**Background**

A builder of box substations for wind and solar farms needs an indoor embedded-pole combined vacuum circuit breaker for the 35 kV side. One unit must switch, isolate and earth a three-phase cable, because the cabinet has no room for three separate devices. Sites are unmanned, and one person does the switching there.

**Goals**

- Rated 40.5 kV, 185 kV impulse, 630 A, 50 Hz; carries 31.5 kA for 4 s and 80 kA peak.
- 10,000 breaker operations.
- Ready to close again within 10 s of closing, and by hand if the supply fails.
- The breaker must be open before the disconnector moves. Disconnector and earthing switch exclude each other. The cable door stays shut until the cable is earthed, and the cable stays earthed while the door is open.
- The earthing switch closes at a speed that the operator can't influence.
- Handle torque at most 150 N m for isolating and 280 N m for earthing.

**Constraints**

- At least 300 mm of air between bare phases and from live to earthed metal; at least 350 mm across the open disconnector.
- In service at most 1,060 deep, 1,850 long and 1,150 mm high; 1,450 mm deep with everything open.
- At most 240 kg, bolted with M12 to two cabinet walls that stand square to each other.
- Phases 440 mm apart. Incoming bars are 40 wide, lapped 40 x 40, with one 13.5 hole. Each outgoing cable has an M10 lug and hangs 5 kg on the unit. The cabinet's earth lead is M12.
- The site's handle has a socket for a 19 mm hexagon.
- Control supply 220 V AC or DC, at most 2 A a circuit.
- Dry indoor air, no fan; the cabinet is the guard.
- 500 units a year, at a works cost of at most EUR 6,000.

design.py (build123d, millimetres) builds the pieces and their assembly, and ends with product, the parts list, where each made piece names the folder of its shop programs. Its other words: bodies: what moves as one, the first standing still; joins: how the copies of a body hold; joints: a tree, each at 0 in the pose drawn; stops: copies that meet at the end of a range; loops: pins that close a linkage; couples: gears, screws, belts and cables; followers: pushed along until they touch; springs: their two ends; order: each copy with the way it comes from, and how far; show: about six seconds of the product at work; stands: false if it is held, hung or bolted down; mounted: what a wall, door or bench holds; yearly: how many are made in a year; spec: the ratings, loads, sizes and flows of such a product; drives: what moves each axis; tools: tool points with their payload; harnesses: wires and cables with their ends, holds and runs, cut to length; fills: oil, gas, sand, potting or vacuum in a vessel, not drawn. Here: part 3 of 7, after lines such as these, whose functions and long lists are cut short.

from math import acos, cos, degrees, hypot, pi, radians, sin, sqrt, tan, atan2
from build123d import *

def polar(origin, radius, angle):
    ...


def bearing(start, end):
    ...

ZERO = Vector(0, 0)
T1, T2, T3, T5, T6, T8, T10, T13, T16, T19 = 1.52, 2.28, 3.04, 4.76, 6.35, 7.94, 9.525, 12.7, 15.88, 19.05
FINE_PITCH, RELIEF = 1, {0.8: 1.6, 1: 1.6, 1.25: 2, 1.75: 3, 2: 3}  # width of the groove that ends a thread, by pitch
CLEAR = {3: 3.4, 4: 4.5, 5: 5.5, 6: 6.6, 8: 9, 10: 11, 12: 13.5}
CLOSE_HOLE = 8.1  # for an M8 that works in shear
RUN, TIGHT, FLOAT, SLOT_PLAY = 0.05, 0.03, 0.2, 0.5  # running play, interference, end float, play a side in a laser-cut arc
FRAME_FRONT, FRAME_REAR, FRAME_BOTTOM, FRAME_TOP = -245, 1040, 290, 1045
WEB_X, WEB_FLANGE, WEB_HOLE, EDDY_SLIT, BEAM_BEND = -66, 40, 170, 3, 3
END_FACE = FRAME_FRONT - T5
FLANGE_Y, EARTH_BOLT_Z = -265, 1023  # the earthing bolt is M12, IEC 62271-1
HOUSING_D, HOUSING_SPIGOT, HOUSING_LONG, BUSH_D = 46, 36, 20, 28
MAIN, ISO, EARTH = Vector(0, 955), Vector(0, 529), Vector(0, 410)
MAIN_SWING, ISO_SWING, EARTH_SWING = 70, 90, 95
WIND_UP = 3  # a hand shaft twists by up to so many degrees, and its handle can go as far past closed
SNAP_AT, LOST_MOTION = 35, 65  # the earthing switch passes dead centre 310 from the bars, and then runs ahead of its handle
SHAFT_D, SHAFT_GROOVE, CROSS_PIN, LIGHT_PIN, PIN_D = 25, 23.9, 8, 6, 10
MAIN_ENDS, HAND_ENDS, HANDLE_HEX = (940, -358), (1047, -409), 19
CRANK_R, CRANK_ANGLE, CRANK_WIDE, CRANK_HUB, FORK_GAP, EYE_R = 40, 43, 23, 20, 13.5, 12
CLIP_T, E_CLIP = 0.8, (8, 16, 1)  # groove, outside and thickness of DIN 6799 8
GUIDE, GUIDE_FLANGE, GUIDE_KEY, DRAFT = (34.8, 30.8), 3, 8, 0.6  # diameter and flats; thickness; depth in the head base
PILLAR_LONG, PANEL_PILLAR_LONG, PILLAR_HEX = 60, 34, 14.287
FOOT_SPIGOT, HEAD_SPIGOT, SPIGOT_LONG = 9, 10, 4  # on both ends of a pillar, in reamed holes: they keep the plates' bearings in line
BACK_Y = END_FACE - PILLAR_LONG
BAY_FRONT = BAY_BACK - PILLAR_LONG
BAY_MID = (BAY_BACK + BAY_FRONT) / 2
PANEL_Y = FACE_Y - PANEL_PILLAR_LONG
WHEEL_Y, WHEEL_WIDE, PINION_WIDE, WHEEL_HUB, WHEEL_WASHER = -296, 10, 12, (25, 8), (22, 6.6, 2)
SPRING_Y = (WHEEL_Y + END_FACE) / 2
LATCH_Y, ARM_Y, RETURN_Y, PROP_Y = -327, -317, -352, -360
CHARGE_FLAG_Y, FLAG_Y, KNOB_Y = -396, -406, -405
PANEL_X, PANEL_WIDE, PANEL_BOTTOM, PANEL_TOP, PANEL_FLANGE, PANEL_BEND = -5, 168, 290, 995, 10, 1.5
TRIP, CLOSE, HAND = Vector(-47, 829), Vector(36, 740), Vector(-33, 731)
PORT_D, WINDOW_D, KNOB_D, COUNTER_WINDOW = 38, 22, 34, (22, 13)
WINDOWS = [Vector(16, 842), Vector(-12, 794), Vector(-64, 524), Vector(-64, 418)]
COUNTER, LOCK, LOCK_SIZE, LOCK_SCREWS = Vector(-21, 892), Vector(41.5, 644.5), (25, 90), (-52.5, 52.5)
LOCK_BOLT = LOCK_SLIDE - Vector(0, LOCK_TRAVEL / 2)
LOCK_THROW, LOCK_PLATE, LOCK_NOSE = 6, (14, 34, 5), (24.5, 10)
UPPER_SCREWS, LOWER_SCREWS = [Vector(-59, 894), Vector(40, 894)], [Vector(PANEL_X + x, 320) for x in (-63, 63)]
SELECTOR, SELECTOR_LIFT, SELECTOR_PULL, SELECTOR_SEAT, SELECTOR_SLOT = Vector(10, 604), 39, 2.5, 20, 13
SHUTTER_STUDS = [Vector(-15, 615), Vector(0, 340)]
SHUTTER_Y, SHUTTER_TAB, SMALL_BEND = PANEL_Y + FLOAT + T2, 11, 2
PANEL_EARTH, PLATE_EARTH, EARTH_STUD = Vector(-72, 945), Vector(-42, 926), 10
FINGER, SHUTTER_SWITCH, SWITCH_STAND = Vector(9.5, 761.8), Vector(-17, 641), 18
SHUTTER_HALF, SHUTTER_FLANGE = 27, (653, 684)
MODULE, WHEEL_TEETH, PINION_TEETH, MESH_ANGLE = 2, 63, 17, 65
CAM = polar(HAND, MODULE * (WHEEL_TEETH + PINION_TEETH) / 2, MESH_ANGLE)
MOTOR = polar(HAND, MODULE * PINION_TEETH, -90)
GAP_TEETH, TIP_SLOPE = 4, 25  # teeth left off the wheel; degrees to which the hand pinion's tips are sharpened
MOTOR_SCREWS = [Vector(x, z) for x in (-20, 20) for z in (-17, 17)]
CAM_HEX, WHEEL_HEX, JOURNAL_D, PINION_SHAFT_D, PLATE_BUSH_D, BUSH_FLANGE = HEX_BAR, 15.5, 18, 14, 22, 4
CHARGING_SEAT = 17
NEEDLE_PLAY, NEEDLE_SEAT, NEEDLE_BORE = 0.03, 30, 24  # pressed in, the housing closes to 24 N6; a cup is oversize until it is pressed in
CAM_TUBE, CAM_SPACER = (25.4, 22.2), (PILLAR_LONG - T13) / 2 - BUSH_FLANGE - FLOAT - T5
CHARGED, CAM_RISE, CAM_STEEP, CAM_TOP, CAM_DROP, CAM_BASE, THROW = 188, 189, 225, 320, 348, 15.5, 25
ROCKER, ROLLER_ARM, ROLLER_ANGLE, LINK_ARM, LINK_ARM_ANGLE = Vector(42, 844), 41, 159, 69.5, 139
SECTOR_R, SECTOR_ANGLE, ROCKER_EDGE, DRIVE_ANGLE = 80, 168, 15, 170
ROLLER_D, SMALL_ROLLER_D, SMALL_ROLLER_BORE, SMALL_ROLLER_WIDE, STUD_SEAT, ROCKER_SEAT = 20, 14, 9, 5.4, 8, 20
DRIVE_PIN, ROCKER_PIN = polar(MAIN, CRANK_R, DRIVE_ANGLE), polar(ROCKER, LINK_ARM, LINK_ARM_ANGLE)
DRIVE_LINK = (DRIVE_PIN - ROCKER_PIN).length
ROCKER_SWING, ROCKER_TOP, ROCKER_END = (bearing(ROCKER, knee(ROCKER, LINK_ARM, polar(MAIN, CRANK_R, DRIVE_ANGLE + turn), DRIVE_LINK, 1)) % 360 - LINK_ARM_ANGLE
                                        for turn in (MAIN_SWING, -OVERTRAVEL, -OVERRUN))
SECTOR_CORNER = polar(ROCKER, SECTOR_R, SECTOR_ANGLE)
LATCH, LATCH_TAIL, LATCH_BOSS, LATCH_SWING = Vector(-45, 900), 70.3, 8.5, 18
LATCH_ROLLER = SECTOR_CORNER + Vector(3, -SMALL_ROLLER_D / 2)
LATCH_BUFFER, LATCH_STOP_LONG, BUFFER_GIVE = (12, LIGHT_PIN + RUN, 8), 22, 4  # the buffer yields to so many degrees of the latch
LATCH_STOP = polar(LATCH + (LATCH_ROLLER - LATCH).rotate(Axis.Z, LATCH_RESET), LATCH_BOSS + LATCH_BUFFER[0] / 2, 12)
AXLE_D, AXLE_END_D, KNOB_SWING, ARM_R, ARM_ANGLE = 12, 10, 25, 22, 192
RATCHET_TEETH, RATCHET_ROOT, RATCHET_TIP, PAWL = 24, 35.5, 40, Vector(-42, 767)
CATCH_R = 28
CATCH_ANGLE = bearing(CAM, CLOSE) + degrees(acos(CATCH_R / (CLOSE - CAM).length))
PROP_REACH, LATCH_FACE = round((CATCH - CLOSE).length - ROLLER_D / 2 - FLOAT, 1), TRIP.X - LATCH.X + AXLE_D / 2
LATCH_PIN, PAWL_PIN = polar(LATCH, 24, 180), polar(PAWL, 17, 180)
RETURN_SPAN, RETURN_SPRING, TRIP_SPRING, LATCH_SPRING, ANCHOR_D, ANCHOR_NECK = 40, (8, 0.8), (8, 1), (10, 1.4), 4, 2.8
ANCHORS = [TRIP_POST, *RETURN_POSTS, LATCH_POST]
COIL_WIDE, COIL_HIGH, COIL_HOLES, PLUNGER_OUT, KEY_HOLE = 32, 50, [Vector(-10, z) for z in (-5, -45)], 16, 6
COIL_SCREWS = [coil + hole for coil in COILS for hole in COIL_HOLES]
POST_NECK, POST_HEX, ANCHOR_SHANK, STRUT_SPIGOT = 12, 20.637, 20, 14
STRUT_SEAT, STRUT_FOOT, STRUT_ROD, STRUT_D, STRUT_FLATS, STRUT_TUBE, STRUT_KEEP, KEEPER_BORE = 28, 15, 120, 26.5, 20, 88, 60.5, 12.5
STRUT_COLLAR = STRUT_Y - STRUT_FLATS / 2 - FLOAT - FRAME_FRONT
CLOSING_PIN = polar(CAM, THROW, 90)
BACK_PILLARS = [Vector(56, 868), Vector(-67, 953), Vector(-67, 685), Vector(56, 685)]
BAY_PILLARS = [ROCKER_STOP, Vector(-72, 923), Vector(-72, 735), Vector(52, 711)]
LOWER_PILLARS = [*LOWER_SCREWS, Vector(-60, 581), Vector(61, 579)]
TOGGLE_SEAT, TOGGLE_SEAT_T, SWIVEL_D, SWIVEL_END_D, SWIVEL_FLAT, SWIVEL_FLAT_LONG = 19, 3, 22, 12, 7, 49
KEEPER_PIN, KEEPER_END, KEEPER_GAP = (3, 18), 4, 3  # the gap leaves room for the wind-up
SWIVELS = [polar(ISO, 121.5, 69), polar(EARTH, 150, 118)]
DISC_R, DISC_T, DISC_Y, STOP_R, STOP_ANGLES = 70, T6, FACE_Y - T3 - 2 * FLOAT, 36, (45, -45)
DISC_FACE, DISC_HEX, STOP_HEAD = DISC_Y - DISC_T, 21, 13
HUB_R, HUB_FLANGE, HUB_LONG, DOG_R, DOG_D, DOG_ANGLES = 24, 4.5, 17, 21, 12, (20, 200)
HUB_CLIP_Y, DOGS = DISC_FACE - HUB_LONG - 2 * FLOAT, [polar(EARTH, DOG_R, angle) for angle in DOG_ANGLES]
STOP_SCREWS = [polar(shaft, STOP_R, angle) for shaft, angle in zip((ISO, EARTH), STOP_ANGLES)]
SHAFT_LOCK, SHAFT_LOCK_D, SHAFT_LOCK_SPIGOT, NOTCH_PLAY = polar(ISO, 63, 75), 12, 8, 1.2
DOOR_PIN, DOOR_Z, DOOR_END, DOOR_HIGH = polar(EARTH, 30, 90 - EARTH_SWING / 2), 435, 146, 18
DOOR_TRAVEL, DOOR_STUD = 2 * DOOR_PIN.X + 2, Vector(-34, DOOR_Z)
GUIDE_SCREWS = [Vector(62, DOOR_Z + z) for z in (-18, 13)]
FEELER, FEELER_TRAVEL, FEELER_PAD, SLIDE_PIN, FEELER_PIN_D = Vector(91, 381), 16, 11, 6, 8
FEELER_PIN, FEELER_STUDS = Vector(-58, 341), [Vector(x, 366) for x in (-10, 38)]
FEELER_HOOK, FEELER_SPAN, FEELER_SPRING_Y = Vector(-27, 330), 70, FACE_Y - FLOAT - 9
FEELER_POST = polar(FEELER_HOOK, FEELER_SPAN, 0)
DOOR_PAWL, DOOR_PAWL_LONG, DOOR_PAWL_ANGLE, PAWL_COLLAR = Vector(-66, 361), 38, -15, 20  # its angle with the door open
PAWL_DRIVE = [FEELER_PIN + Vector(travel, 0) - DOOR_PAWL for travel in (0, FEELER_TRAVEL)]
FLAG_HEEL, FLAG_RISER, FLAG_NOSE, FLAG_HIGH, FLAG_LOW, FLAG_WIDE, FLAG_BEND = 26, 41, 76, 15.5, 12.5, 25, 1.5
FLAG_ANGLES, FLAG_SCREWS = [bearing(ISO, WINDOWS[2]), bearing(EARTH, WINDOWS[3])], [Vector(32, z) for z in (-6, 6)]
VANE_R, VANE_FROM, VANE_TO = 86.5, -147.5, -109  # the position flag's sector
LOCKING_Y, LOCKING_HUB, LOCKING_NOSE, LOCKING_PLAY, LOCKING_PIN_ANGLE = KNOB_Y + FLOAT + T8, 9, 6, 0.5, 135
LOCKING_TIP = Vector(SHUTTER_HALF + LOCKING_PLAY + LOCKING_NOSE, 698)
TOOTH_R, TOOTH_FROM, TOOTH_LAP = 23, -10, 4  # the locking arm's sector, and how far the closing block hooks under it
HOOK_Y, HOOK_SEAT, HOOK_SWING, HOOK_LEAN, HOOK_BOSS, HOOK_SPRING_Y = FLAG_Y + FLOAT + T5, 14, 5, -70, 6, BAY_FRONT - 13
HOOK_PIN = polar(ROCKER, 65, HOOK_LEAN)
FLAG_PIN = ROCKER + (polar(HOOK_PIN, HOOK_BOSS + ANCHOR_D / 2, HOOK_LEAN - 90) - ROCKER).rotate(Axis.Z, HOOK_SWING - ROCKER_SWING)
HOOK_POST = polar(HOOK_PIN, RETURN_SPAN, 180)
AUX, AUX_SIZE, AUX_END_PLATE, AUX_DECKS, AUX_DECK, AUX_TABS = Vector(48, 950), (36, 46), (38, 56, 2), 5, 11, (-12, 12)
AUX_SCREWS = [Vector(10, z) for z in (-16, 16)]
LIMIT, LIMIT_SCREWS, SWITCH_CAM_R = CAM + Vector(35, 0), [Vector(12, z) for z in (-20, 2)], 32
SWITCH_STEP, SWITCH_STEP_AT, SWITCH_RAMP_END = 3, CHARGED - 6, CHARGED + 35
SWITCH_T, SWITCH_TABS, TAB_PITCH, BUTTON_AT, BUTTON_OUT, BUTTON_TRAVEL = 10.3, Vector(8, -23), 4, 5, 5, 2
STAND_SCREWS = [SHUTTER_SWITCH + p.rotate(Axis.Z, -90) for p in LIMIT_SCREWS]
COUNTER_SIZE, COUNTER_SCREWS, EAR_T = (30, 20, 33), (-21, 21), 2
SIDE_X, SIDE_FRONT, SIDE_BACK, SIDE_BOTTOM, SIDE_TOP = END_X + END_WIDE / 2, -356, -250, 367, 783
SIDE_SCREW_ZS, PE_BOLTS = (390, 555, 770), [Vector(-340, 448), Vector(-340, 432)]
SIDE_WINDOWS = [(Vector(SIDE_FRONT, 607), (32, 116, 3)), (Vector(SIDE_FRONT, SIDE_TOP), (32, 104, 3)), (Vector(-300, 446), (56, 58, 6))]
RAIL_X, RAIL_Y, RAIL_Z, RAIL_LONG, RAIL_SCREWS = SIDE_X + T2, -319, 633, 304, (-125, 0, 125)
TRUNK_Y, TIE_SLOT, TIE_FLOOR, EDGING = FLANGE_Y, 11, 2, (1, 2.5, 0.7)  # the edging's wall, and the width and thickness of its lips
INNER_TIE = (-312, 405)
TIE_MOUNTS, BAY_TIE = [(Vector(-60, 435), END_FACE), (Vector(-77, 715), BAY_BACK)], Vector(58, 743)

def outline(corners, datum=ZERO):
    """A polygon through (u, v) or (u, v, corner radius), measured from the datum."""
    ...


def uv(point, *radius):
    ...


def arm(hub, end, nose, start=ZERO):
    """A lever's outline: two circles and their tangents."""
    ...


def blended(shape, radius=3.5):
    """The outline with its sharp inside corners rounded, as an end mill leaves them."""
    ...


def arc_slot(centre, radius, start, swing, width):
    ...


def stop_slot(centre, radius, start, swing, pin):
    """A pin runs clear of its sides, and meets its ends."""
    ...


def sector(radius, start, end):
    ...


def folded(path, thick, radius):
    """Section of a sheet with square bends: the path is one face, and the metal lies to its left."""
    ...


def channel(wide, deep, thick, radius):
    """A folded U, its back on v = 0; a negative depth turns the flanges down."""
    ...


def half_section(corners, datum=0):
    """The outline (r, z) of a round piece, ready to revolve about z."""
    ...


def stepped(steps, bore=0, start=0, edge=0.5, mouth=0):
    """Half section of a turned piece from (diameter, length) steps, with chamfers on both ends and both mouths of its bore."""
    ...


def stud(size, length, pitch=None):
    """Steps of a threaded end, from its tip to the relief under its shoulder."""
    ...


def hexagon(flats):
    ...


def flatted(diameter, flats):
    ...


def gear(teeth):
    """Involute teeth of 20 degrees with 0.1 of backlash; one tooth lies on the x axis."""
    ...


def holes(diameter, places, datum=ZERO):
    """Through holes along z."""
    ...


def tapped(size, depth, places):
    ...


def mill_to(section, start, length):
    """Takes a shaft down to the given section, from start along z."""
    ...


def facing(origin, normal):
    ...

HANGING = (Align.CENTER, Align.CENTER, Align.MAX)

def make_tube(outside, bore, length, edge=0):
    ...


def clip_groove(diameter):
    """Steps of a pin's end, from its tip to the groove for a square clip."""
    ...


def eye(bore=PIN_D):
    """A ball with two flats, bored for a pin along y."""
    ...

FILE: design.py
# ======== Stored-energy drive
# The motor winds the closing spring through 17 : 17 : 63 in 8 s. The spring gives 79 J, of which 46 go into the contact springs and
# the opening spring and 11 to 19 into friction. The contacts meet after 45 ms at 0.8 m/s, and part at 1.5 m/s
def shaft_holes():
    """Seats that lie in line in both plates of the drive."""
    holes(NEEDLE_SEAT, [CAM], CAM)
    holes(PLATE_BUSH_D, [ROCKER], CAM)
    holes(AXLE_END_D, [TRIP, CLOSE, LATCH, PAWL], CAM)
    holes(CHARGING_SEAT, [HAND], CAM)


def make_drive_back_plate():
    with BuildPart() as plate:
        extrude(outline([(-86, 667, 5), (67, 667, 5), (67, 973, 3), (30, 973, 3), (20, 985, 5), (-86, 985, 5)], CAM), T5)
        shaft_holes()
        holes(HOUSING_SPIGOT, [MAIN], CAM)
        holes(HEAD_SPIGOT, BACK_PILLARS, CAM)
        holes(FOOT_SPIGOT, BAY_PILLARS, CAM)
        holes(PINION_SHAFT_D + 2, [MOTOR], CAM)
        holes(5, [TIE_MOUNTS[1][0], BAY_TIE], CAM)
        holes(10, [AUX], CAM)
        holes(LIGHT_PIN, [LATCH_STOP], CAM)
        holes(CLEAR[4], BACK_PLATE_SCREWS, CAM)
        holes(4, COIL_SCREWS, CAM)
        holes(3, [LIMIT + p for p in LIMIT_SCREWS], CAM)
        for knob in (TRIP, CLOSE):  # the slots' ends stop the knobs
            extrude(stop_slot(knob - CAM, ARM_R, ARM_ANGLE - KNOB_SWING, KNOB_SWING, ANCHOR_D), T5, mode=Mode.SUBTRACT)
        extrude(stop_slot(LATCH - CAM, (LATCH_PIN - LATCH).length, 180 - LATCH_SWING, LATCH_SWING + BUFFER_GIVE, ANCHOR_D), T5, mode=Mode.SUBTRACT)
    return plate.part


BACK_PLATE_SCREWS = [*[MOTOR + p for p in MOTOR_SCREWS], *[AUX + p for p in AUX_SCREWS]]


def make_drive_front_plate():
    with BuildPart() as plate:
        extrude(outline([(-86, 680, 5), (62, 680, 5), (62, 907, 5), (10, 907, 5), (-20, 937, 5), (-86, 937, 5)], CAM), T5)
        shaft_holes()
        holes(HEAD_SPIGOT, BAY_PILLARS, CAM)
        holes(CLEAR[8], UPPER_SCREWS, CAM)
        holes(KEY_HOLE, COIL_SCREWS[:-1], CAM)  # a coil is unscrewed from the front, and drawn out sideways
        holes(ANCHOR_D, [*ANCHORS, HOOK_POST], CAM)
        holes(3, [COUNTER + Vector(x, 0) for x in COUNTER_SCREWS], CAM)
        holes(4, [PLATE_EARTH], CAM)
    return plate.part


def make_plate_bush(seat=PLATE_BUSH_D, bore=JOURNAL_D + TIGHT, rim=3, long=8):
    """Pressed in from the inside, so that the shaft's shoulder keeps it there. The bore is larger by what the fit closes it."""
    with BuildPart() as bush:
        revolve(stepped([(seat + 2 * rim, BUSH_FLANGE), (seat + TIGHT, long)], bore, start=-BUSH_FLANGE, mouth=0.4), Axis.Z)
    return bush.part


BETWEEN_BUSHES = PILLAR_LONG - 2 * (BUSH_FLANGE + FLOAT)
FLAG_SEAT = (10, 8)  # diameter and flats


def flag_seat(at):
    mill_to(flatted(*FLAG_SEAT), at, T2)
    tapped(4, 8, [(0, 0, at + T2 - FLOAT)])


WHEEL_SEAT = (BAY_MID - WHEEL_Y - WHEEL_HUB[1] + FLOAT, BAY_MID - WHEEL_Y + WHEEL_WIDE)


def make_cam_shaft():
    """Hexagon bar; the needles run on its hardened and ground journals, and a bolt clamps the wheel. z = 0 is the middle of the cam."""
    (tail, shoulder), flag = WHEEL_SEAT, BAY_MID - CHARGE_FLAG_Y
    with BuildPart() as shaft:
        revolve(stepped([(JOURNAL_D, flag + T2 - FLOAT - tail)], start=tail), Axis.Z)
        extrude(hexagon(CAM_HEX), BETWEEN_BUSHES / 2, both=True)
        mill_to(hexagon(WHEEL_HEX - RUN), tail, shoulder - tail)
        tapped(6, 12, [facing((0, 0, tail), (0, 0, -1))])
        flag_seat(flag)
    return shaft.part


def relieved_hexagon():
    """Bore of the hardened pieces on the cam shaft: its corners are rounded out, so that the quench doesn't crack them."""
    with BuildSketch() as bore:
        add(hexagon(CAM_HEX + RUN))
        with PolarLocations(CAM_HEX / sqrt(3) - 0.6, 6):
            Circle(0.8)
    return bore.sketch


def cam_track(turn):
    """The middle of the rocker's roller as the cam sees it, after the cam has turned so far."""
    span = CAM_STEEP - CAM_RISE if turn < CAM_STEEP else CAM_TOP - CAM_STEEP
    lift = (CAM_STEEP - CAM_RISE + span * sin(pi / 2 * min((turn - CAM_STEEP) / span, 1))) / (CAM_TOP - CAM_RISE)
    return (polar(ROCKER, ROLLER_ARM, ROLLER_ANGLE + ROCKER_SWING * (1 - lift) + ROCKER_TOP * lift) - CAM).rotate(Axis.Z, turn)


def cam_flank(turn):
    return polar(cam_track(turn), ROLLER_D / 2 + RUN, bearing(cam_track(turn - 0.1), cam_track(turn + 0.1)) + 90)


def make_closing_cam():
    """Takes up the roller without a blow, is then quick, and slow and strong where the contact springs are loaded.
    It dwells until latch and half-shaft have caught."""
    with BuildPart() as cam:
        with BuildSketch() as face:
            with BuildLine():
                turns = [start + (end - start) * k / 4 for start, end in ((CAM_RISE, CAM_STEEP), (CAM_STEEP, CAM_TOP)) for k in range(4)] + [CAM_TOP, CAM_DROP]
                for start, end in zip(turns, turns[1:]):
                    ThreePointArc(cam_flank(start), cam_flank((start + end) / 2), cam_flank(end))
                heel = ThreePointArc(polar(ZERO, CAM_BASE, 20), polar(ZERO, CAM_BASE, 150), polar(ZERO, CAM_BASE, CAM_RISE + 70))
                RadiusArc(cam_flank(CAM_DROP), heel @ 0, 100)  # hollow, so that the roller falls past
                Line(heel @ 1, cam_flank(CAM_RISE))
            make_face()
            fillet(face.vertices().sort_by_distance(heel @ 0)[0], 5)
            fillet(face.vertices().sort_by_distance(cam_flank(CAM_DROP))[0], 2)
            add(relieved_hexagon(), mode=Mode.SUBTRACT)
        extrude(amount=T13)
    return cam.part


def make_cam_spacer():
    return make_tube(*CAM_TUBE, CAM_SPACER)


def make_ratchet_wheel():
    step = 360 / RATCHET_TEETH
    with BuildPart() as wheel:
        extrude(outline([uv(polar(ZERO, r, step * k - 1), *blend) for k in range(RATCHET_TEETH) for r, *blend in ((RATCHET_TIP,), (RATCHET_ROOT, 0.5))]), T5)
        extrude(relieved_hexagon(), T5, mode=Mode.SUBTRACT)
        holes(STUD_SEAT, [polar(ZERO, CATCH_R, CATCH_ANGLE + CHARGED)])
    return wheel.part


def make_switch_cam():
    """Holds the motor's limit switch on. The button drops off its step 5 degrees past dead centre, wherever in its stroke the switch trips."""
    step, end = polar(ZERO, SWITCH_CAM_R - SWITCH_STEP, SWITCH_STEP_AT), polar(ZERO, SWITCH_CAM_R, SWITCH_RAMP_END)
    with BuildPart() as cam:
        with BuildSketch():
            Circle(SWITCH_CAM_R)
            add(outline([uv(step, 0.5), uv(2 * step), uv(2 * end), uv(end)]), mode=Mode.SUBTRACT)
            add(hexagon(CAM_HEX + RUN), mode=Mode.SUBTRACT)
        extrude(amount=T5)
    return cam.part


def tooth_gap():
    """What is milled off the wheel's rim."""
    step, pitch = 360 / WHEEL_TEETH, MODULE * WHEEL_TEETH / 2
    with BuildSketch() as gap:
        add(sector(pitch + 2 * MODULE, MESH_ANGLE - step / 2, MESH_ANGLE + (GAP_TEETH - 0.5) * step))
        Circle(pitch - 1.3 * MODULE, mode=Mode.SUBTRACT)
    return gap.sketch


def make_charging_wheel():
    """Its last tooth leaves the pinion 4 degrees past dead centre, so that neither motor nor crank can load the closing prop."""
    with BuildPart() as wheel:
        extrude(Rot(0, 0, MESH_ANGLE) * gear(WHEEL_TEETH), WHEEL_WIDE)
        extrude(tooth_gap(), WHEEL_WIDE, mode=Mode.SUBTRACT)
        Cylinder(WHEEL_HUB[0] / 2, WHEEL_HUB[1], align=HANGING)
        extrude(hexagon(WHEEL_HEX), WHEEL_WIDE, both=True, mode=Mode.SUBTRACT)
        holes(12, [CLOSING_PIN], CAM)
    return wheel.part


PINION_Y, PINION_BORE = WHEEL_Y, (13, 10)  # diameter and flats
PINION_END = [(9.5, 1.5), (7, 1), (PINION_BORE[0] - RUN, PINION_WIDE)]  # tip, groove for a DIN 6799 clip, seat
PINION_ANGLES = (MESH_ANGLE, 180 / PINION_TEETH - MESH_ANGLE)


def make_pinion():
    with BuildPart() as pinion:
        extrude(gear(PINION_TEETH), PINION_WIDE)
        extrude(flatted(*PINION_BORE), PINION_WIDE, mode=Mode.SUBTRACT)
    return pinion.part


def tip_slope():
    """Both ends of the line to which the tooth on the x axis is sharpened."""
    edge = Vector(MODULE * (PINION_TEETH / 2 + 1), 0.5)
    return polar(edge, 1, 90 - TIP_SLOPE), polar(edge, -2.2, 90 - TIP_SLOPE)


def make_hand_pinion():
    """Its tips have no land, so that the wheel's first tooth can't butt on one as it comes back into mesh."""
    high, low = tip_slope()
    with BuildPart() as pinion:
        add(make_pinion())
        with BuildSketch():
            with PolarLocations(0, PINION_TEETH):
                add(outline([uv(high), uv(low), (high.X, low.Y)]))
        extrude(amount=PINION_WIDE, mode=Mode.SUBTRACT)
    return pinion.part


def pinion_shaft(steps):
    """A shaft that drives its pinion by two flats; z = 0 is the pinion's outer face."""
    revolve(stepped([*PINION_END, *steps], start=PINION_WIDE - sum(length for _, length in PINION_END), edge=0.3), Axis.Z)
    mill_to(flatted(PINION_BORE[0], PINION_BORE[1] - RUN), 0, PINION_WIDE)


CHARGING_HEX, CHARGING_LONG = (12, 20), PINION_Y - PANEL_Y - 6  # flats and length of the hexagon; whole length
CHARGING_COLLAR = [PINION_Y - BAY_MID + side * BETWEEN_BUSHES / 2 for side in (-1, 1)]
UNDERCUT_R, UNDERCUT_D = 1, 13.2
UNDERCUTS = (CHARGING_COLLAR[0] - UNDERCUT_R, CHARGING_COLLAR[1] + UNDERCUT_R)


def make_charging_shaft(undercuts=UNDERCUTS):
    """The ratchet crank for charging by hand goes on its hexagon. Both ground journals run out in round undercuts."""
    journal, (start, end) = PINION_SHAFT_D - RUN, CHARGING_COLLAR
    with BuildPart() as shaft:
        pinion_shaft([(journal, start - PINION_WIDE), (17, end - start), (journal, CHARGING_LONG - end)])
        for place in undercuts:
            with Locations((0, 0, place)):
                Torus(UNDERCUT_D / 2 + UNDERCUT_R, UNDERCUT_R, mode=Mode.SUBTRACT)
        mill_to(hexagon(CHARGING_HEX[0]), CHARGING_LONG, -CHARGING_HEX[1])
    return shaft.part


POST_STUD, POST_COLLAR = WHEEL_WIDE + 1, 15


def clipped_neck(diameter, grip):
    """Steps of a pin that stands on a shoulder and ends in a square clip."""
    return [(diameter - RUN, grip + 2 * FLOAT), *clip_groove(diameter)[::-1]]


def make_spring_post():
    with BuildPart() as post:
        extrude(hexagon(POST_HEX), POST_COLLAR)
        revolve(stepped([*stud(12, POST_STUD, FINE_PITCH), (18, SPRING_Y - T13 / 2 - FLOAT - WHEEL_Y), *clipped_neck(POST_NECK, T13)],
                        start=-POST_STUD, edge=0.8), Axis.Z)
    return post.part


def make_spring_anchor():
    """Welded into the end plate from behind; its flange spreads the closing spring's 56 N m."""
    flange = 6
    with BuildPart() as anchor:
        revolve(stepped([(28, flange), (ANCHOR_SHANK, FRAME_FRONT - SPRING_Y - STRUT_FLATS / 2 - FLOAT), *clipped_neck(POST_NECK, STRUT_FLATS)],
                        start=-T5 - flange, edge=0.8), Axis.Z)
    return anchor.part


ROCKER_SPACER = (BETWEEN_BUSHES - FORK_GAP) / 2 - T5


def make_rocker_spacer():
    """Keeps a cheek on its seat."""
    return make_tube(25, ROCKER_SEAT, ROCKER_SPACER, 0.4)


def make_rocker_shaft():
    """z = 0 is the middle between the cheeks."""
    flag, hook = BAY_MID - FLAG_Y, BAY_MID - HOOK_Y - FLOAT
    side = [(ROCKER_SEAT - 0.1, ROCKER_SPACER), (ROCKER_SEAT + TIGHT, T5)]
    with BuildPart() as shaft:
        revolve(stepped([(JOURNAL_D - RUN, 12), *side, (24, FORK_GAP), *side[::-1], (JOURNAL_D - RUN, hook - BETWEEN_BUSHES / 2),
                         (HOOK_SEAT - RUN, flag + T2 - FLOAT - hook)], start=-BETWEEN_BUSHES / 2 - 12), Axis.Z)
        flag_seat(flag)
    return shaft.part


def make_rocker_cheek():
    """Its corner rests on the latch's roller; its rim holds the latch aside while the breaker is open."""
    corner = SECTOR_CORNER - ROCKER
    shoulder = polar(ZERO, ROCKER_EDGE, LINK_ARM_ANGLE - 90)
    crest = polar(shoulder, sqrt(SECTOR_R**2 - ROCKER_EDGE**2), LINK_ARM_ANGLE)
    with BuildPart() as cheek:
        with BuildSketch(mode=Mode.PRIVATE) as face:
            with BuildLine():
                ThreePointArc(crest, polar(ZERO, SECTOR_R, SECTOR_ANGLE - 20), corner)
                Polyline(corner, corner + Vector(16, 0), (-52, 13.5), (-40, 3), (-5, -14), shoulder, crest)
            make_face()
            Circle(16)
        extrude(blended(face.sketch), T5)
        holes(ROCKER_SEAT, [ZERO])
        holes(STUD_SEAT, [polar(ZERO, ROLLER_ARM, ROLLER_ANGLE), ROCKER_PIN - ROCKER])
    return cheek.part


def make_rocker_pin(diameter=PIN_D - RUN):
    """Its shoulders set the cheeks apart."""
    end = (STUD_SEAT + TIGHT, T5)
    with BuildPart() as pin:
        revolve(stepped([end, (diameter, FORK_GAP), end], start=-FORK_GAP / 2 - T5), Axis.Z)
    return pin.part


def make_roller(bore=PIN_D):
    return make_tube(ROLLER_D, bore, FORK_GAP - 2 * FLOAT, 0.5)


def make_latch_roller(diameter=SMALL_ROLLER_D):
    return make_tube(diameter, SMALL_ROLLER_BORE, SMALL_ROLLER_WIDE, 0.3)


def make_roller_stud(riveted=True):
    """Pressed in up to its shoulder, and its end riveted over."""
    seat = [(10, 0.8), (STUD_SEAT + TIGHT, T5)] if riveted else [(STUD_SEAT + TIGHT, T5 + 1.25)]
    with BuildPart() as stud:
        revolve(stepped([*seat, (SMALL_ROLLER_BORE - RUN, SMALL_ROLLER_WIDE + 2 * FLOAT), (12, 1.5)], start=-sum(length for _, length in seat), edge=0.3), Axis.Z)
    return stud.part


def make_drive_link():
    with BuildPart() as link:
        with BuildSketch() as face:
            with Locations((0, 0), (DRIVE_LINK, 0)):
                Circle(10)
            Rectangle(DRIVE_LINK, 13, align=(Align.MIN, Align.CENTER))
            fillet([v for v in face.vertices() if abs(v.Y) > 1], 10)
        extrude(amount=T13)
        holes(PIN_D, [ZERO, (DRIVE_LINK, 0)])
    return link.part


def axle(nose):
    """Half section of an axle between the drive's plates, from the back plate's rear face."""
    return stepped([(AXLE_END_D - RUN, T5 + FLOAT), (AXLE_D, PILLAR_LONG - 2 * FLOAT), (AXLE_END_D - RUN, nose)])


def make_latch_axle():
    with BuildPart() as shaft:
        revolve(axle(T5 + FLOAT), Axis.Z)
    return shaft.part

KNOB_BORE_DEEP, KNOB_FLATS, KNOB_WALL, KNOB_HUB, WING_Z, KNOB_HIGH = 14, 8, 2.5, 17, 10.5, 29
KNOB_SHAFT_LONG, KNOB_JOURNAL = (y - KNOB_Y + KNOB_BORE_DEEP for y in (BACK_Y, BAY_FRONT + FLOAT))
KNOB_PIN, KNOB_PIN_AT = (3, 14), 4
NOTCH_AT, NOTCH_WIDE = BACK_Y - LATCH_Y + T5 / 2, 7


def knob_pin_hole(level, angle=0):
    with Locations(facing((0, 0, level), polar(ZERO, 1, angle))):
        Cylinder(KNOB_PIN[0] / 2, 2 * AXLE_END_D, mode=Mode.SUBTRACT)


def make_knob_shaft(half_shaft):
    """The knob sits on two flats and is pinned. The trip shaft is cut to its middle where the latch's tail passes."""
    with BuildPart() as shaft:
        revolve(axle(KNOB_JOURNAL), Axis.Z)
        mill_to(Rot(0, 0, 90) * flatted(AXLE_D, KNOB_FLATS - RUN), KNOB_SHAFT_LONG, -KNOB_BORE_DEEP)
        knob_pin_hole(KNOB_SHAFT_LONG - KNOB_BORE_DEEP + KNOB_PIN_AT)
        if half_shaft:
            with Locations(Pos(0, 0, NOTCH_AT) * Rot(0, 0, KNOB_SWING) * Pos(0, 5)):
                Box(14, 10, NOTCH_WIDE, mode=Mode.SUBTRACT)
        else:
            knob_pin_hole(BACK_Y - LOCKING_Y + T8 / 2, LOCKING_PIN_ANGLE)
    return shaft.part


def make_locking_arm():
    """Pinned on the close shaft. The lifted shutter stands against its leg, and the closing block under its sector:
    either stops it within 2 degrees, and the prop holds for 5."""
    with BuildPart() as lever:
        with BuildSketch():
            add(arm(LOCKING_HUB, LOCKING_TIP - CLOSE, LOCKING_NOSE))
            add(sector(TOOTH_R, TOOTH_FROM, KNOB_SWING))
        extrude(amount=T8)
        holes(AXLE_END_D, [ZERO])
        with Locations(facing((0, 0, T8 / 2), polar(ZERO, 1, LOCKING_PIN_ANGLE))):
            Hole(KNOB_PIN[0] / 2)
    return lever.part


def make_closing_block():
    """Hangs on the rocker shaft, and its spring hooks it under the locking arm. The position flag's pin pushes it clear once the breaker is open."""
    back, ledge = CLOSE.X + TOOTH_R + RUN, polar(CLOSE, TOOTH_R, TOOTH_FROM).Y - LOCKING_PLAY
    with BuildPart() as block:
        with BuildSketch():
            add(arm(11, HOOK_PIN - ROCKER, HOOK_BOSS))
            add(outline([(back, HOOK_PIN.Y), (back, ledge, 0.3), (back - TOOTH_LAP, ledge), (back - TOOTH_LAP, ledge - 6, 1), (back + 7, ledge - 6, 4),
                         (back + 7, HOOK_PIN.Y)], ROCKER))
        extrude(amount=T5)
        holes(HOOK_SEAT, [ZERO])
        holes(ANCHOR_D, [HOOK_PIN], ROCKER)
    return block.part


def make_release_arm():
    with BuildPart() as lever:
        extrude(arm(10, Vector(ARM_R, 0), 6), T5)
        holes(AXLE_D + 0.1, [ZERO])
        holes(ANCHOR_D, [(ARM_R, 0)])
    return lever.part


def make_trip_latch():
    """The rocker's load tries to swing it out; its tail bears on the half-shaft."""
    roller = LATCH_ROLLER - LATCH
    with BuildPart() as latch:
        with BuildSketch(mode=Mode.PRIVATE) as side:
            add(outline([(LATCH_FACE, roller.Y), (LATCH_FACE, -75), (LATCH_FACE + 23, -75), (roller.X + 7, roller.Y)]))
            Circle(LATCH_TAIL, mode=Mode.INTERSECT)
            add(arm(10, roller, LATCH_BOSS))
            add(arm(10, LATCH_PIN - LATCH, 6))
        extrude(blended(side.sketch), T5)
        holes(AXLE_D + 0.1, [ZERO])
        holes(STUD_SEAT, [roller])
        holes(ANCHOR_D, [LATCH_PIN], LATCH)
    return latch.part


def make_closing_prop():
    """Holds the charged cam shaft by the roller on the ratchet wheel. Its end is an arc about its shaft, so that it lets go without lifting the load."""
    with BuildPart() as prop:
        with BuildSketch():
            add(arm(10, Vector(PROP_REACH, 0), 5))
            Circle(PROP_REACH, mode=Mode.INTERSECT)
        extrude(amount=T5)
        holes(AXLE_D + 0.1, [ZERO])
    return prop.part


def make_holding_pawl():
    """Its nose is rounder than the roots of the ratchet, so that the teeth bear on its flat end."""
    tip = polar(CAM, RATCHET_ROOT + FLOAT, 180) - PAWL
    with BuildPart() as pawl:
        with BuildSketch(mode=Mode.PRIVATE) as side:
            add(outline([uv(tip, 0.8), (tip.X - 6, tip.Y, 1), (-6, 24, 10), (-7, 0), (6, 0), (2, 24, 10)]))
            add(arm(10, PAWL_PIN - PAWL, 5.5))
        extrude(blended(side.sketch), T5)
        holes(AXLE_D + 0.1, [ZERO])
        holes(ANCHOR_D, [PAWL_PIN], PAWL)
    return pawl.part


def flag_hole():
    extrude(flatted(*[size + 0.1 for size in FLAG_SEAT]), T2, mode=Mode.SUBTRACT)


def make_charge_flag():
    """Blacks its window out while the closing spring is discharged."""
    with BuildPart() as flag:
        extrude(arm(9, polar(ZERO, 15, bearing(CAM, WINDOWS[1])), 18), T2)
        flag_hole()
    return flag.part


def make_position_flag():
    """Shows a bar while the breaker is closed and a round while it is open. Its sector stands over the shutter's finger
    for 38 of the rocker's 42 degrees, and has a hole through which the charge flag is seen."""
    closed = WINDOWS[0] - ROCKER
    opened = closed.rotate(Axis.Z, -ROCKER_SWING)
    with BuildPart() as flag:
        with BuildSketch():
            Circle(18)
            add(arc_slot(ZERO, closed.length, bearing(ZERO, opened), ROCKER_SWING, FLAG_WIDE + 2))
            add(sector(VANE_R, VANE_FROM, VANE_TO))
            with Locations(closed):
                SlotOverall(15, 3, rotation=90, mode=Mode.SUBTRACT)
        extrude(amount=T2)
        holes(11, [opened])
        holes(ANCHOR_D, [FLAG_PIN], ROCKER)
        holes(WINDOW_D - 1, [WINDOWS[1]], ROCKER)
        flag_hole()
    return flag.part


# ======== Trip and close knobs
WING_NOSE, WING_HEEL, WING_SLOT, KNOB_BLEND, KNOB_GAP, SHUT_OFF = Vector(-17, 0), Vector(7.5, 0), 11, 1, 9.5, 5
WING_CORES = [[(-7.6, 3.5, 1.5), (-19.3, 2.5, 2.4)], [(12, 2.7, 2), (7, 5.3, 1.5)]]  # half outlines of the wing's two hollows


def knob_skin():
    with BuildPart(mode=Mode.PRIVATE) as skin:
        revolve(half_section([(0, 0), (KNOB_D / 2, 0), (KNOB_D / 2 - 0.3, KNOB_HUB, KNOB_WALL), (0, KNOB_HUB)]), Axis.Z)
        extrude(arm(6.7, WING_NOSE, 4.7, WING_HEEL), KNOB_HIGH, taper=1)
        fillet(skin.edges(Select.NEW).filter_by_position(Axis.Z, 1, KNOB_HUB + 1), KNOB_BLEND)
        fillet(skin.edges().group_by(Axis.Z)[-1], 3)
    return skin.part


def knob_gap():
    """Section of the opening under the wing. Its sides lean, because the halves of the mould shut on each other there"""
    foot = KNOB_GAP + WING_Z * tan(radians(SHUT_OFF))
    return Plane.YZ.offset(-9) * outline([(-foot, 0), (foot, 0), (KNOB_GAP, WING_Z, 2), (-KNOB_GAP, WING_Z, 2)])


def make_knob(drilled=True):
    """Hollow wing knob. Under the wing its skirt is cut away, clear of panel and shutter."""
    roof, crown, skirt = KNOB_HUB - KNOB_WALL, KNOB_HIGH - KNOB_WALL, KNOB_D / 2 - KNOB_WALL
    bore = lambda z: Pos(0, 0, z) * Rot(0, 0, 90) * flatted(*[size + 2 * (roof - z) * tan(radians(DRAFT)) for size in (AXLE_END_D, KNOB_FLATS)])
    with BuildPart() as knob:
        add(knob_skin())
        revolve(half_section([(7.3, 0), (skirt, 0), (skirt - 0.3, roof, KNOB_BLEND), (7.5, roof, KNOB_BLEND)]), Axis.Z, mode=Mode.SUBTRACT)
        extrude(knob_gap(), -KNOB_D, mode=Mode.SUBTRACT)
        for half in WING_CORES:
            extrude(outline(half + [(u, -v, radius) for u, v, radius in half[::-1]]), crown, dir=(0, 0, 1), taper=DRAFT, mode=Mode.SUBTRACT)
        loft([bore(0), bore(crown)], ruled=True, mode=Mode.SUBTRACT)
        fillet(knob.edges().filter_by(Plane.XY).filter_by_position(Axis.Z, crown - RUN, crown + RUN), KNOB_BLEND)
        if drilled:
            knob_pin_hole(KNOB_PIN_AT)
    return knob.part


# ======== Spring struts, hand drives and interlocks
def shaft_lock_way():
    play = (SHAFT_LOCK_D + NOTCH_PLAY) / 2
    return arm(play, SHAFT_LOCK - ISO + Vector(0, SELECTOR_LIFT + 1), play, SHAFT_LOCK - ISO - Vector(0, 1))


def make_interlock_plate():
    with BuildPart() as plate:
        extrude(outline([(-84, 307, 5), (73, 307, 5), (73, 657, 5), (-84, 657, 5)], ISO), T5)
        holes(HOUSING_SPIGOT, [ISO, EARTH], ISO)
        holes(HEAD_SPIGOT, LOWER_PILLARS, ISO)
        extrude(shaft_lock_way(), T5, mode=Mode.SUBTRACT)
        holes(SWIVEL_END_D, SWIVELS, ISO)
        holes(AXLE_D, [DOOR_PAWL], ISO)
        holes(CLOSE_HOLE, STOP_SCREWS, ISO)
        holes(SLIDE_PIN, [DOOR_STUD], ISO)
        holes(FEELER_PIN_D, FEELER_STUDS, ISO)
        holes(ANCHOR_D, [FEELER_POST], ISO)
        holes(5, GUIDE_SCREWS, ISO)
        holes(3, STAND_SCREWS, ISO)
    return plate.part


def make_toggle_swivel():
    """Turns between the end plate and the interlock plate; the toggle rod slides through it."""
    span, rod = END_FACE - BAY_FRONT, END_FACE - BAY_MID
    with BuildPart() as swivel:
        revolve(stepped([(SWIVEL_END_D - 2 * RUN, T5), (SWIVEL_D, span - 2 * FLOAT), (SWIVEL_END_D - 2 * RUN, T5)], start=FLOAT - T5), Axis.Z)
        with Locations((SWIVEL_FLAT + 5, 0, rod)):
            Box(10, SWIVEL_D, SWIVEL_FLAT_LONG, mode=Mode.SUBTRACT)
        with Locations(facing((0, 0, rod), (1, 0, 0))):
            Hole(PIN_D / 2)
    return swivel.part


def spring_rod(seat, length, bore=PIN_D):
    shoulder = seat - TOGGLE_SEAT_T
    revolve(stepped([(12.5, shoulder), (PIN_D - 2 * RUN, length - shoulder)]), Axis.Z)
    eye(bore)


def make_toggle_rod(keep):
    """A cross pin behind the swivel keeps the spring compressed while the toggle is off its shaft."""
    with BuildPart() as rod:
        spring_rod(TOGGLE_SEAT, keep + KEEPER_END)
        with Locations(facing((0, 0, keep), (0, 1, 0))):
            Hole(KEEPER_PIN[0] / 2)
    return rod.part


def make_strut_rod(seat, length, bore=PIN_D):
    """A screw and washer on its end keep it in its guide, and the spring compressed, while the strut is off the breaker."""
    with BuildPart() as rod:
        spring_rod(seat, length, bore)
        tapped(6, 12, [(0, 0, length)])
    return rod.part


def make_toggle_seat(outside, wire):
    with BuildPart() as seat:
        revolve(stepped([(outside + 1, TOGGLE_SEAT_T), (outside - 2 * wire - 0.6, 6)], PIN_D + 0.1), Axis.Z)
    return seat.part


def make_strut_guide(spring, diameter, tube, keep, pin):
    """Rocks on its post, carries the spring and keeps it straight. The rod slides in its bore; the wider part takes the keeper screw."""
    boss, point = STRUT_FOOT - TOGGLE_SEAT_T, KEEPER_BORE / 2 * tan(radians(20))
    with BuildPart() as guide:
        revolve(stepped([(STRUT_D, 2 * boss), (spring + 1, TOGGLE_SEAT_T), (diameter, tube)], PIN_D, -boss, edge=2), Axis.Z)
        revolve(half_section([(0, -boss), (KEEPER_BORE / 2, -boss), (KEEPER_BORE / 2, keep), (0, keep + point)]), Axis.Z, mode=Mode.SUBTRACT)
        mill_to(Rot(0, 0, 90) * flatted(STRUT_D + 1, STRUT_FLATS), -boss, 2 * boss)
        with Locations(facing((0, 0, 0), (0, 1, 0))):
            Hole(pin / 2)
    return guide.part


def make_strut_post():
    with BuildPart() as post:
        revolve(stepped([(STRUT_SPIGOT, T5), (23, STRUT_COLLAR), *clipped_neck(PIN_D, STRUT_FLATS)], start=-T5, edge=0.7), Axis.Z)
    return post.part


def make_slide_pin(diameter):
    """Plug welded from behind, and dressed flush."""
    return make_tube(diameter - RUN, 0, 8, 0.4)


def make_shaft_lock():
    """Stands on the shutter and runs in a slot of the interlock plate. Lowered, it lies in a notch of the disconnector's disc:
    a short circuit drives the blades open with 110 N m, which is more than their friction holds."""
    with BuildPart() as pin:
        revolve(stepped([(SHAFT_LOCK_SPIGOT, T2), (SHAFT_LOCK_D, BAY_FRONT - SHUTTER_Y)], start=-T2, edge=0.8), Axis.Z)
    return pin.part


def interlock_disc(notch, flats, slot, swing, flag):
    """Each disc can turn only while the other shows it its notch. The slot stops the handle, at the closed end only once the shaft has wound up."""
    with BuildSketch() as face:
        Circle(DISC_R)
        with Locations(polar(ZERO, (ISO - EARTH).length, notch)):
            Circle(DISC_R + NOTCH_PLAY, mode=Mode.SUBTRACT)
        add(hexagon(flats), mode=Mode.SUBTRACT)
        add(stop_slot(ZERO, STOP_R, slot - swing, swing + WIND_UP, STOP_HEAD), mode=Mode.SUBTRACT)
    extrude(face.sketch, DISC_T)
    holes(4, [p.rotate(Axis.Z, angle) for angle in (flag, flag - swing) for p in FLAG_SCREWS])


def make_disconnector_disc():
    with BuildPart() as disc:
        interlock_disc(-90 - ISO_SWING, HANDLE_HEX + 2 * RUN, STOP_ANGLES[0], ISO_SWING, FLAG_ANGLES[0])
        with BuildSketch():
            with PolarLocations(0, 2, -ISO_SWING, 2 * ISO_SWING):
                add(shaft_lock_way())
        extrude(amount=DISC_T, mode=Mode.SUBTRACT)
    return disc.part


def door_pawl_outline():
    return outline([(-11, 12, 10), (-11, -7.5, 10), (DOOR_PAWL_LONG, -25.5, 9), (DOOR_PAWL_LONG, 6, 1)])


def make_earthing_disc():
    """With the switch closed, the step in its rim lies before the door pawl's end."""
    with BuildPart() as disc:
        interlock_disc(90, DISC_HEX + RUN, STOP_ANGLES[1] - WIND_UP, EARTH_SWING, FLAG_ANGLES[1])
        with BuildSketch(Plane.XY.rotated((0, 0, -EARTH_SWING))):
            with Locations(DOOR_PAWL - EARTH):
                add(door_pawl_outline(), rotation=DOOR_PAWL_ANGLE)
            offset(amount=NOTCH_PLAY)
        extrude(amount=DISC_T, mode=Mode.SUBTRACT)
        holes(SLIDE_PIN, [DOOR_PIN], EARTH)
        holes(PIN_D, DOGS, EARTH)
    return disc.part


def make_handle_dog():
    """Two stand on the earthing disc, plug welded from behind and dressed flush."""
    with BuildPart() as dog:
        revolve(stepped([(PIN_D - RUN, DISC_T), (DOG_D, HUB_FLANGE + FLOAT)], start=-DISC_T, edge=0.4), Axis.Z)
    return dog.part


def make_handle_hub():
    """Takes the handle's socket on a hexagon of 19. Its wings push the dogs as far as dead centre, either way;
    the spring then throws the switch, and the hand can neither hold it back nor be snatched."""
    with BuildPart() as hub:
        with BuildSketch():
            Circle(HUB_R)
            for angle in DOG_ANGLES:
                add(arc_slot(ZERO, DOG_R, angle, LOST_MOTION, DOG_D + 2 * RUN), mode=Mode.SUBTRACT)
        extrude(amount=HUB_FLANGE)
        extrude(hexagon(HANDLE_HEX), HUB_LONG)
        holes(AXLE_D, [ZERO])
    return hub.part


def make_door_pawl():
    """A strut between disc and stud: 250 N m on the handle press it end on with 3.9 kN, and none of that reaches the feeler, whose pin runs in its slot."""
    lean = bearing(ZERO, PAWL_DRIVE[1]) - DOOR_PAWL_ANGLE
    near, far = (place.length for place in PAWL_DRIVE)
    with BuildPart() as pawl:
        with BuildSketch():
            add(door_pawl_outline())
            with Locations(polar(ZERO, (near + far) / 2, lean)):
                SlotCenterToCenter(far - near + 1, FEELER_PIN_D + SLOT_PLAY, rotation=lean, mode=Mode.SUBTRACT)
        extrude(amount=DISC_T)
        holes(AXLE_D, [ZERO])
    return pawl.part


def make_door_pawl_stud():
    """Plug welded into the interlock plate; its collar lifts the pawl over the feeler."""
    groove, _, clip = E_CLIP
    with BuildPart() as pivot:
        revolve(stepped([(AXLE_D - RUN, T5), (PAWL_COLLAR, T3 + FLOAT), (AXLE_D - 2 * RUN, DISC_T + 2 * FLOAT - RUN), (groove, clip + 2 * RUN), (AXLE_D - 2 * RUN, 2)],
                        start=-T5), Axis.Z)
    return pivot.part


def make_shaft_flag(high):
    """Two stand on each disc. The high, red one fills the window in service; the low, green one when the switch is fully isolated or earthed."""
    with BuildPart() as flag:
        extrude(Plane.XZ * folded([(FLAG_HEEL, 0), (FLAG_RISER, 0), (FLAG_RISER, high), (FLAG_NOSE, high)], T1, FLAG_BEND), FLAG_WIDE / 2, both=True)
        fillet(flag.edges().filter_by(Axis.Z).group_by(Axis.X)[-1], WINDOW_D / 2)
        holes(CLEAR[4], FLAG_SCREWS)
    return flag.part


def make_door_feeler():
    """The shut door holds it in. Once the door is open, its spring draws it out, its pin swings the pawl into the earthing disc, and the cables stay earthed."""
    half, root, band, leg, pin = DOOR_HIGH / 2, FEELER.X - 8, FEELER_STUDS[0].Y, FEELER_HOOK, FEELER_PIN
    with BuildPart() as feeler:
        with BuildSketch():
            add(outline([(root, FEELER.Y + half), (49, FEELER.Y + half, 5), (34, band + half, 5), (-38, band + half, 5), (-46, pin.Y + half, 5),
                         (pin.X - half, pin.Y + half, 8), (pin.X - half, pin.Y - 7, 8), (leg.X + 7, leg.Y - half, 5), (leg.X + 7, band - half, 5),
                         (42, band - half, 5), (57, FEELER.Y - half, 5), (root, FEELER.Y - half)], FEELER))
            with Locations(*[pin - FEELER - Vector(FEELER_TRAVEL / 2, 0) for pin in FEELER_STUDS]):
                SlotCenterToCenter(FEELER_TRAVEL, FEELER_PIN_D + FLOAT, mode=Mode.SUBTRACT)
        extrude(amount=T3)
        extrude(Plane.XZ * folded([(0, -FEELER_PAD), (0, T3), (root - FEELER.X, T3)], T3, BEAM_BEND), half, both=True)
        holes(FEELER_PIN_D, [FEELER_PIN], FEELER)
        holes(ANCHOR_D, [FEELER_HOOK], FEELER)
    return feeler.part


def make_door_bolt():
    """The screw in its end works the cabinet's own door catch, and frees it once the earthing switch is closed."""
    half, datum = DOOR_HIGH / 2, Vector(DOOR_PIN.X, 0)
    with BuildPart() as bolt:
        extrude(outline([(-43, -11.5, 3), (40, -11.5), (46, -half), (DOOR_END, -half, 3), (DOOR_END, half, 3), (46, half), (40, 13), (-43, 13, 3)], datum), T3)
        with BuildSketch():
            SlotOverall(18.5, SLIDE_PIN + FLOAT, rotation=90)
            with Locations((DOOR_STUD.X + DOOR_TRAVEL / 2 - DOOR_PIN.X, 0)):
                SlotCenterToCenter(DOOR_TRAVEL, SLIDE_PIN + FLOAT)
        extrude(amount=T3, mode=Mode.SUBTRACT)
        holes(CLEAR[6], [(DOOR_END - 8, 0)], datum)
    return bolt.part


GUIDE_EDGE = PANEL_X + PANEL_WIDE / 2 - GUIDE_SCREWS[0].X
BOLT_GUIDE_PATH = [(-9, -T2), (GUIDE_EDGE, -T2), (GUIDE_EDGE, 29)]


def make_bolt_guide():
    with BuildPart() as guide:
        extrude(Plane.XZ.offset(27) * folded(BOLT_GUIDE_PATH, T2, SMALL_BEND), -47)
        with Locations((GUIDE_EDGE, 0, T5 + 2 * FLOAT + T3)):  # the window runs right through the bend
            Box(14, DOOR_HIGH + 0.4, 20, align=HANGING, mode=Mode.SUBTRACT)
        holes(CLEAR[5], GUIDE_SCREWS, Vector(GUIDE_SCREWS[0].X, DOOR_Z))
    return guide.part


# ======== Panel
PANEL_MID = Vector(PANEL_X, (PANEL_BOTTOM + PANEL_TOP) / 2)


def make_panel():
    """It lifts off over the knobs, through a slot under each wing"""
    with BuildPart() as panel:
        extrude(Plane.XZ * channel(PANEL_WIDE, -PANEL_FLANGE, T1, PANEL_BEND), (PANEL_TOP - PANEL_BOTTOM) / 2, both=True)
        holes(PORT_D, [ISO, EARTH, HAND, TRIP, CLOSE], PANEL_MID)
        holes(WINDOW_D, WINDOWS, PANEL_MID)
        holes(SELECTOR_SEAT, [SELECTOR, SELECTOR + Vector(0, SELECTOR_LIFT)], PANEL_MID)
        holes(CLEAR[6], UPPER_SCREWS + LOWER_SCREWS, PANEL_MID)
        holes(CLEAR[4], [LOCK + Vector(0, z) for z in LOCK_SCREWS], PANEL_MID)
        with BuildSketch():
            with Locations(SELECTOR + Vector(0, SELECTOR_LIFT / 2) - PANEL_MID):
                Rectangle(SELECTOR_SLOT, SELECTOR_LIFT)
            with Locations(*[knob + WING_NOSE / 2 - PANEL_MID for knob in (TRIP, CLOSE)]):
                SlotCenterToCenter(WING_NOSE.length, WING_SLOT)
            with Locations(COUNTER - PANEL_MID):
                Rectangle(*COUNTER_WINDOW)
            with Locations(LOCK - PANEL_MID):
                Rectangle(LOCK_SIZE[0] + 1.5, LOCK_SIZE[1] + 1.5)
        extrude(amount=-T1, mode=Mode.SUBTRACT)
    return panel.part


SHUTTER_TABS = [(FINGER, 4), (SHUTTER_SWITCH + Vector(0, BUTTON_OUT - BUTTON_TRAVEL + T2), 10)]  # middle of the top face, half width


def shutter_face(reach):
    """The shutter's flat face, with both tabs and the flange running on straight to so far beyond their bends' corners."""
    shoulder, (low, high), side = 21, SHUTTER_FLANGE, SHUTTER_HALF
    finger, tab = ([(top.X + half, foot, 2), (top.X + half, top.Y + reach), (top.X - half, top.Y + reach)] for (top, half), foot in zip(SHUTTER_TABS, (high, 627)))
    with BuildSketch() as face:
        add(outline([(-side, 293, 4), (side, 293, 4), (side, 589, 2), (shoulder, 595), (shoulder, low), (side + reach, low), (side + reach, high), *finger,
                     (finger[2][0], 751, 3), (-2, 743, 5), (-2, 627, 2), *tab], SELECTOR))
        with Locations(SHAFT_LOCK - SELECTOR):
            Circle((SHAFT_LOCK_SPIGOT + FLOAT) / 2, mode=Mode.SUBTRACT)
        with Locations(LOCK + LOCK_BOLT - SELECTOR):
            Rectangle(2 * LOCK_NOSE[0] + 1, LOCK_NOSE[1] + 1, mode=Mode.SUBTRACT)
        with Locations(*[port - SELECTOR - Vector(0, SELECTOR_LIFT) for port in (ISO, EARTH)]):
            Circle(PORT_D / 2 - 1, mode=Mode.SUBTRACT)
        with Locations(*[pin - SELECTOR - Vector(0, SELECTOR_LIFT / 2) for pin in SHUTTER_STUDS]):
            SlotCenterToCenter(SELECTOR_LIFT, 8.1, rotation=90, mode=Mode.SUBTRACT)
        Circle(5.2 / 2, mode=Mode.SUBTRACT)
    return face.sketch


def make_shutter():
    """Covers both handle ports and rests on the switch in the closing circuit. Lifted, its flange bars the close shaft's locking arm.
    Its finger feels the position flag, and the panel lock's bolt lies in its notch."""
    bend, edge, (low, high) = SMALL_BEND + T2 + 1, SHUTTER_HALF - SELECTOR.X, SHUTTER_FLANGE
    with BuildPart() as shutter:
        extrude(shutter_face(-bend), T2)
        for middle, half in SHUTTER_TABS:
            top = middle - SELECTOR
            extrude(Plane.YZ.offset(top.X) * folded([(top.Y, -SHUTTER_TAB), (top.Y, T2), (top.Y - bend, T2)], T2, SMALL_BEND), half, both=True)
        extrude(Plane.XZ.offset(SELECTOR.Y - high) * folded([(edge, -SHUTTER_TAB), (edge, T2), (edge - bend, T2)], T2, SMALL_BEND), high - low, dir=(0, -1, 0))
    return shutter.part


def make_shutter_stud():
    with BuildPart() as stud:
        revolve(stepped([(7.9, T2 + 2 * FLOAT), (6, 0.8), (7.9, 1.5)], edge=0.3), Axis.Z)
    return stud.part


SELECTOR_BORE, SELECTOR_FLOOR, SELECTOR_SPRING, SELECTOR_STUD, SCREW_SLOT = 6.1, 8, (10, 0.8, 10), 9, (1.6, 1.5)


def make_selector_knob():
    """Its collar sits in either end of the panel's slot until the knob is pulled."""
    with BuildPart() as knob:
        revolve(half_section([(SELECTOR_BORE / 2, 0), (9.3, 0), (9.8, 0.5), (9.8, 5), (8, 8, 2), (8, 13, 2), (9.5, 16, 2), (9.5, 21, 2), (5.5, 21),
                              (5.5, SELECTOR_FLOOR), (SELECTOR_BORE / 2, SELECTOR_FLOOR)]), Axis.Z)
    return knob.part


def make_selector_stem():
    free = SELECTOR_FLOOR + SELECTOR_PULL
    with BuildPart() as stem:
        revolve(stepped([*stud(5, SELECTOR_STUD), (6, free), (8, SELECTOR_FLOOR + SELECTOR_SPRING[2] - free), (10.8, 3)], start=-SELECTOR_STUD), Axis.Z)
        with Locations((0, 0, SELECTOR_FLOOR + SELECTOR_SPRING[2] + 3)):
            Box(12, SCREW_SLOT[0], 2 * SCREW_SLOT[1], mode=Mode.SUBTRACT)
    return stem.part


# ======== Control gear
SIDE_PATH = [(SIDE_BACK - RAIL_Y, T2), (SIDE_FRONT - RAIL_Y, T2), (SIDE_FRONT - RAIL_Y, -10)]


def make_terminal_bracket():
    datum = Vector(RAIL_Y, RAIL_Z)
    with BuildPart() as bracket:
        extrude(Plane.XZ.offset(RAIL_Z - SIDE_BOTTOM) * folded(SIDE_PATH, T2, SMALL_BEND), SIDE_BOTTOM - SIDE_TOP)
        with BuildSketch():
            for middle, size in SIDE_WINDOWS:
                with Locations(middle - datum):
                    RectangleRounded(*size)
        extrude(amount=12, both=True, mode=Mode.SUBTRACT)
        holes(CLEAR[5], [(FLANGE_Y, z) for z in SIDE_SCREW_ZS], datum)
        holes(CLEAR[5], PE_BOLTS, datum)
        holes(5, [INNER_TIE], datum)
        holes(CLEAR[4], [(0, z) for z in RAIL_SCREWS])
    return bracket.part


def make_edging():
    """Grommet strip round the window that the harness passes, as far as the end plate's flange"""
    (wide, high, corner), (wall, lip, thick) = SIDE_WINDOWS[-1][1], EDGING
    with BuildPart() as strip:
        for start, length, over, mode in ((-thick, thick, lip, Mode.ADD), (0, T2, 0, Mode.ADD), (T2, thick, lip, Mode.ADD), (-thick, T2 + 2 * thick, -wall, Mode.SUBTRACT)):
            with BuildSketch(Plane.XY.offset(start)):
                RectangleRounded(wide + 2 * over, high + 2 * over, corner + over)
            extrude(amount=length, mode=mode)
        split(bisect_by=Plane.YZ.offset(wide / 2 - corner), keep=Keep.BOTTOM)
    return strip.part
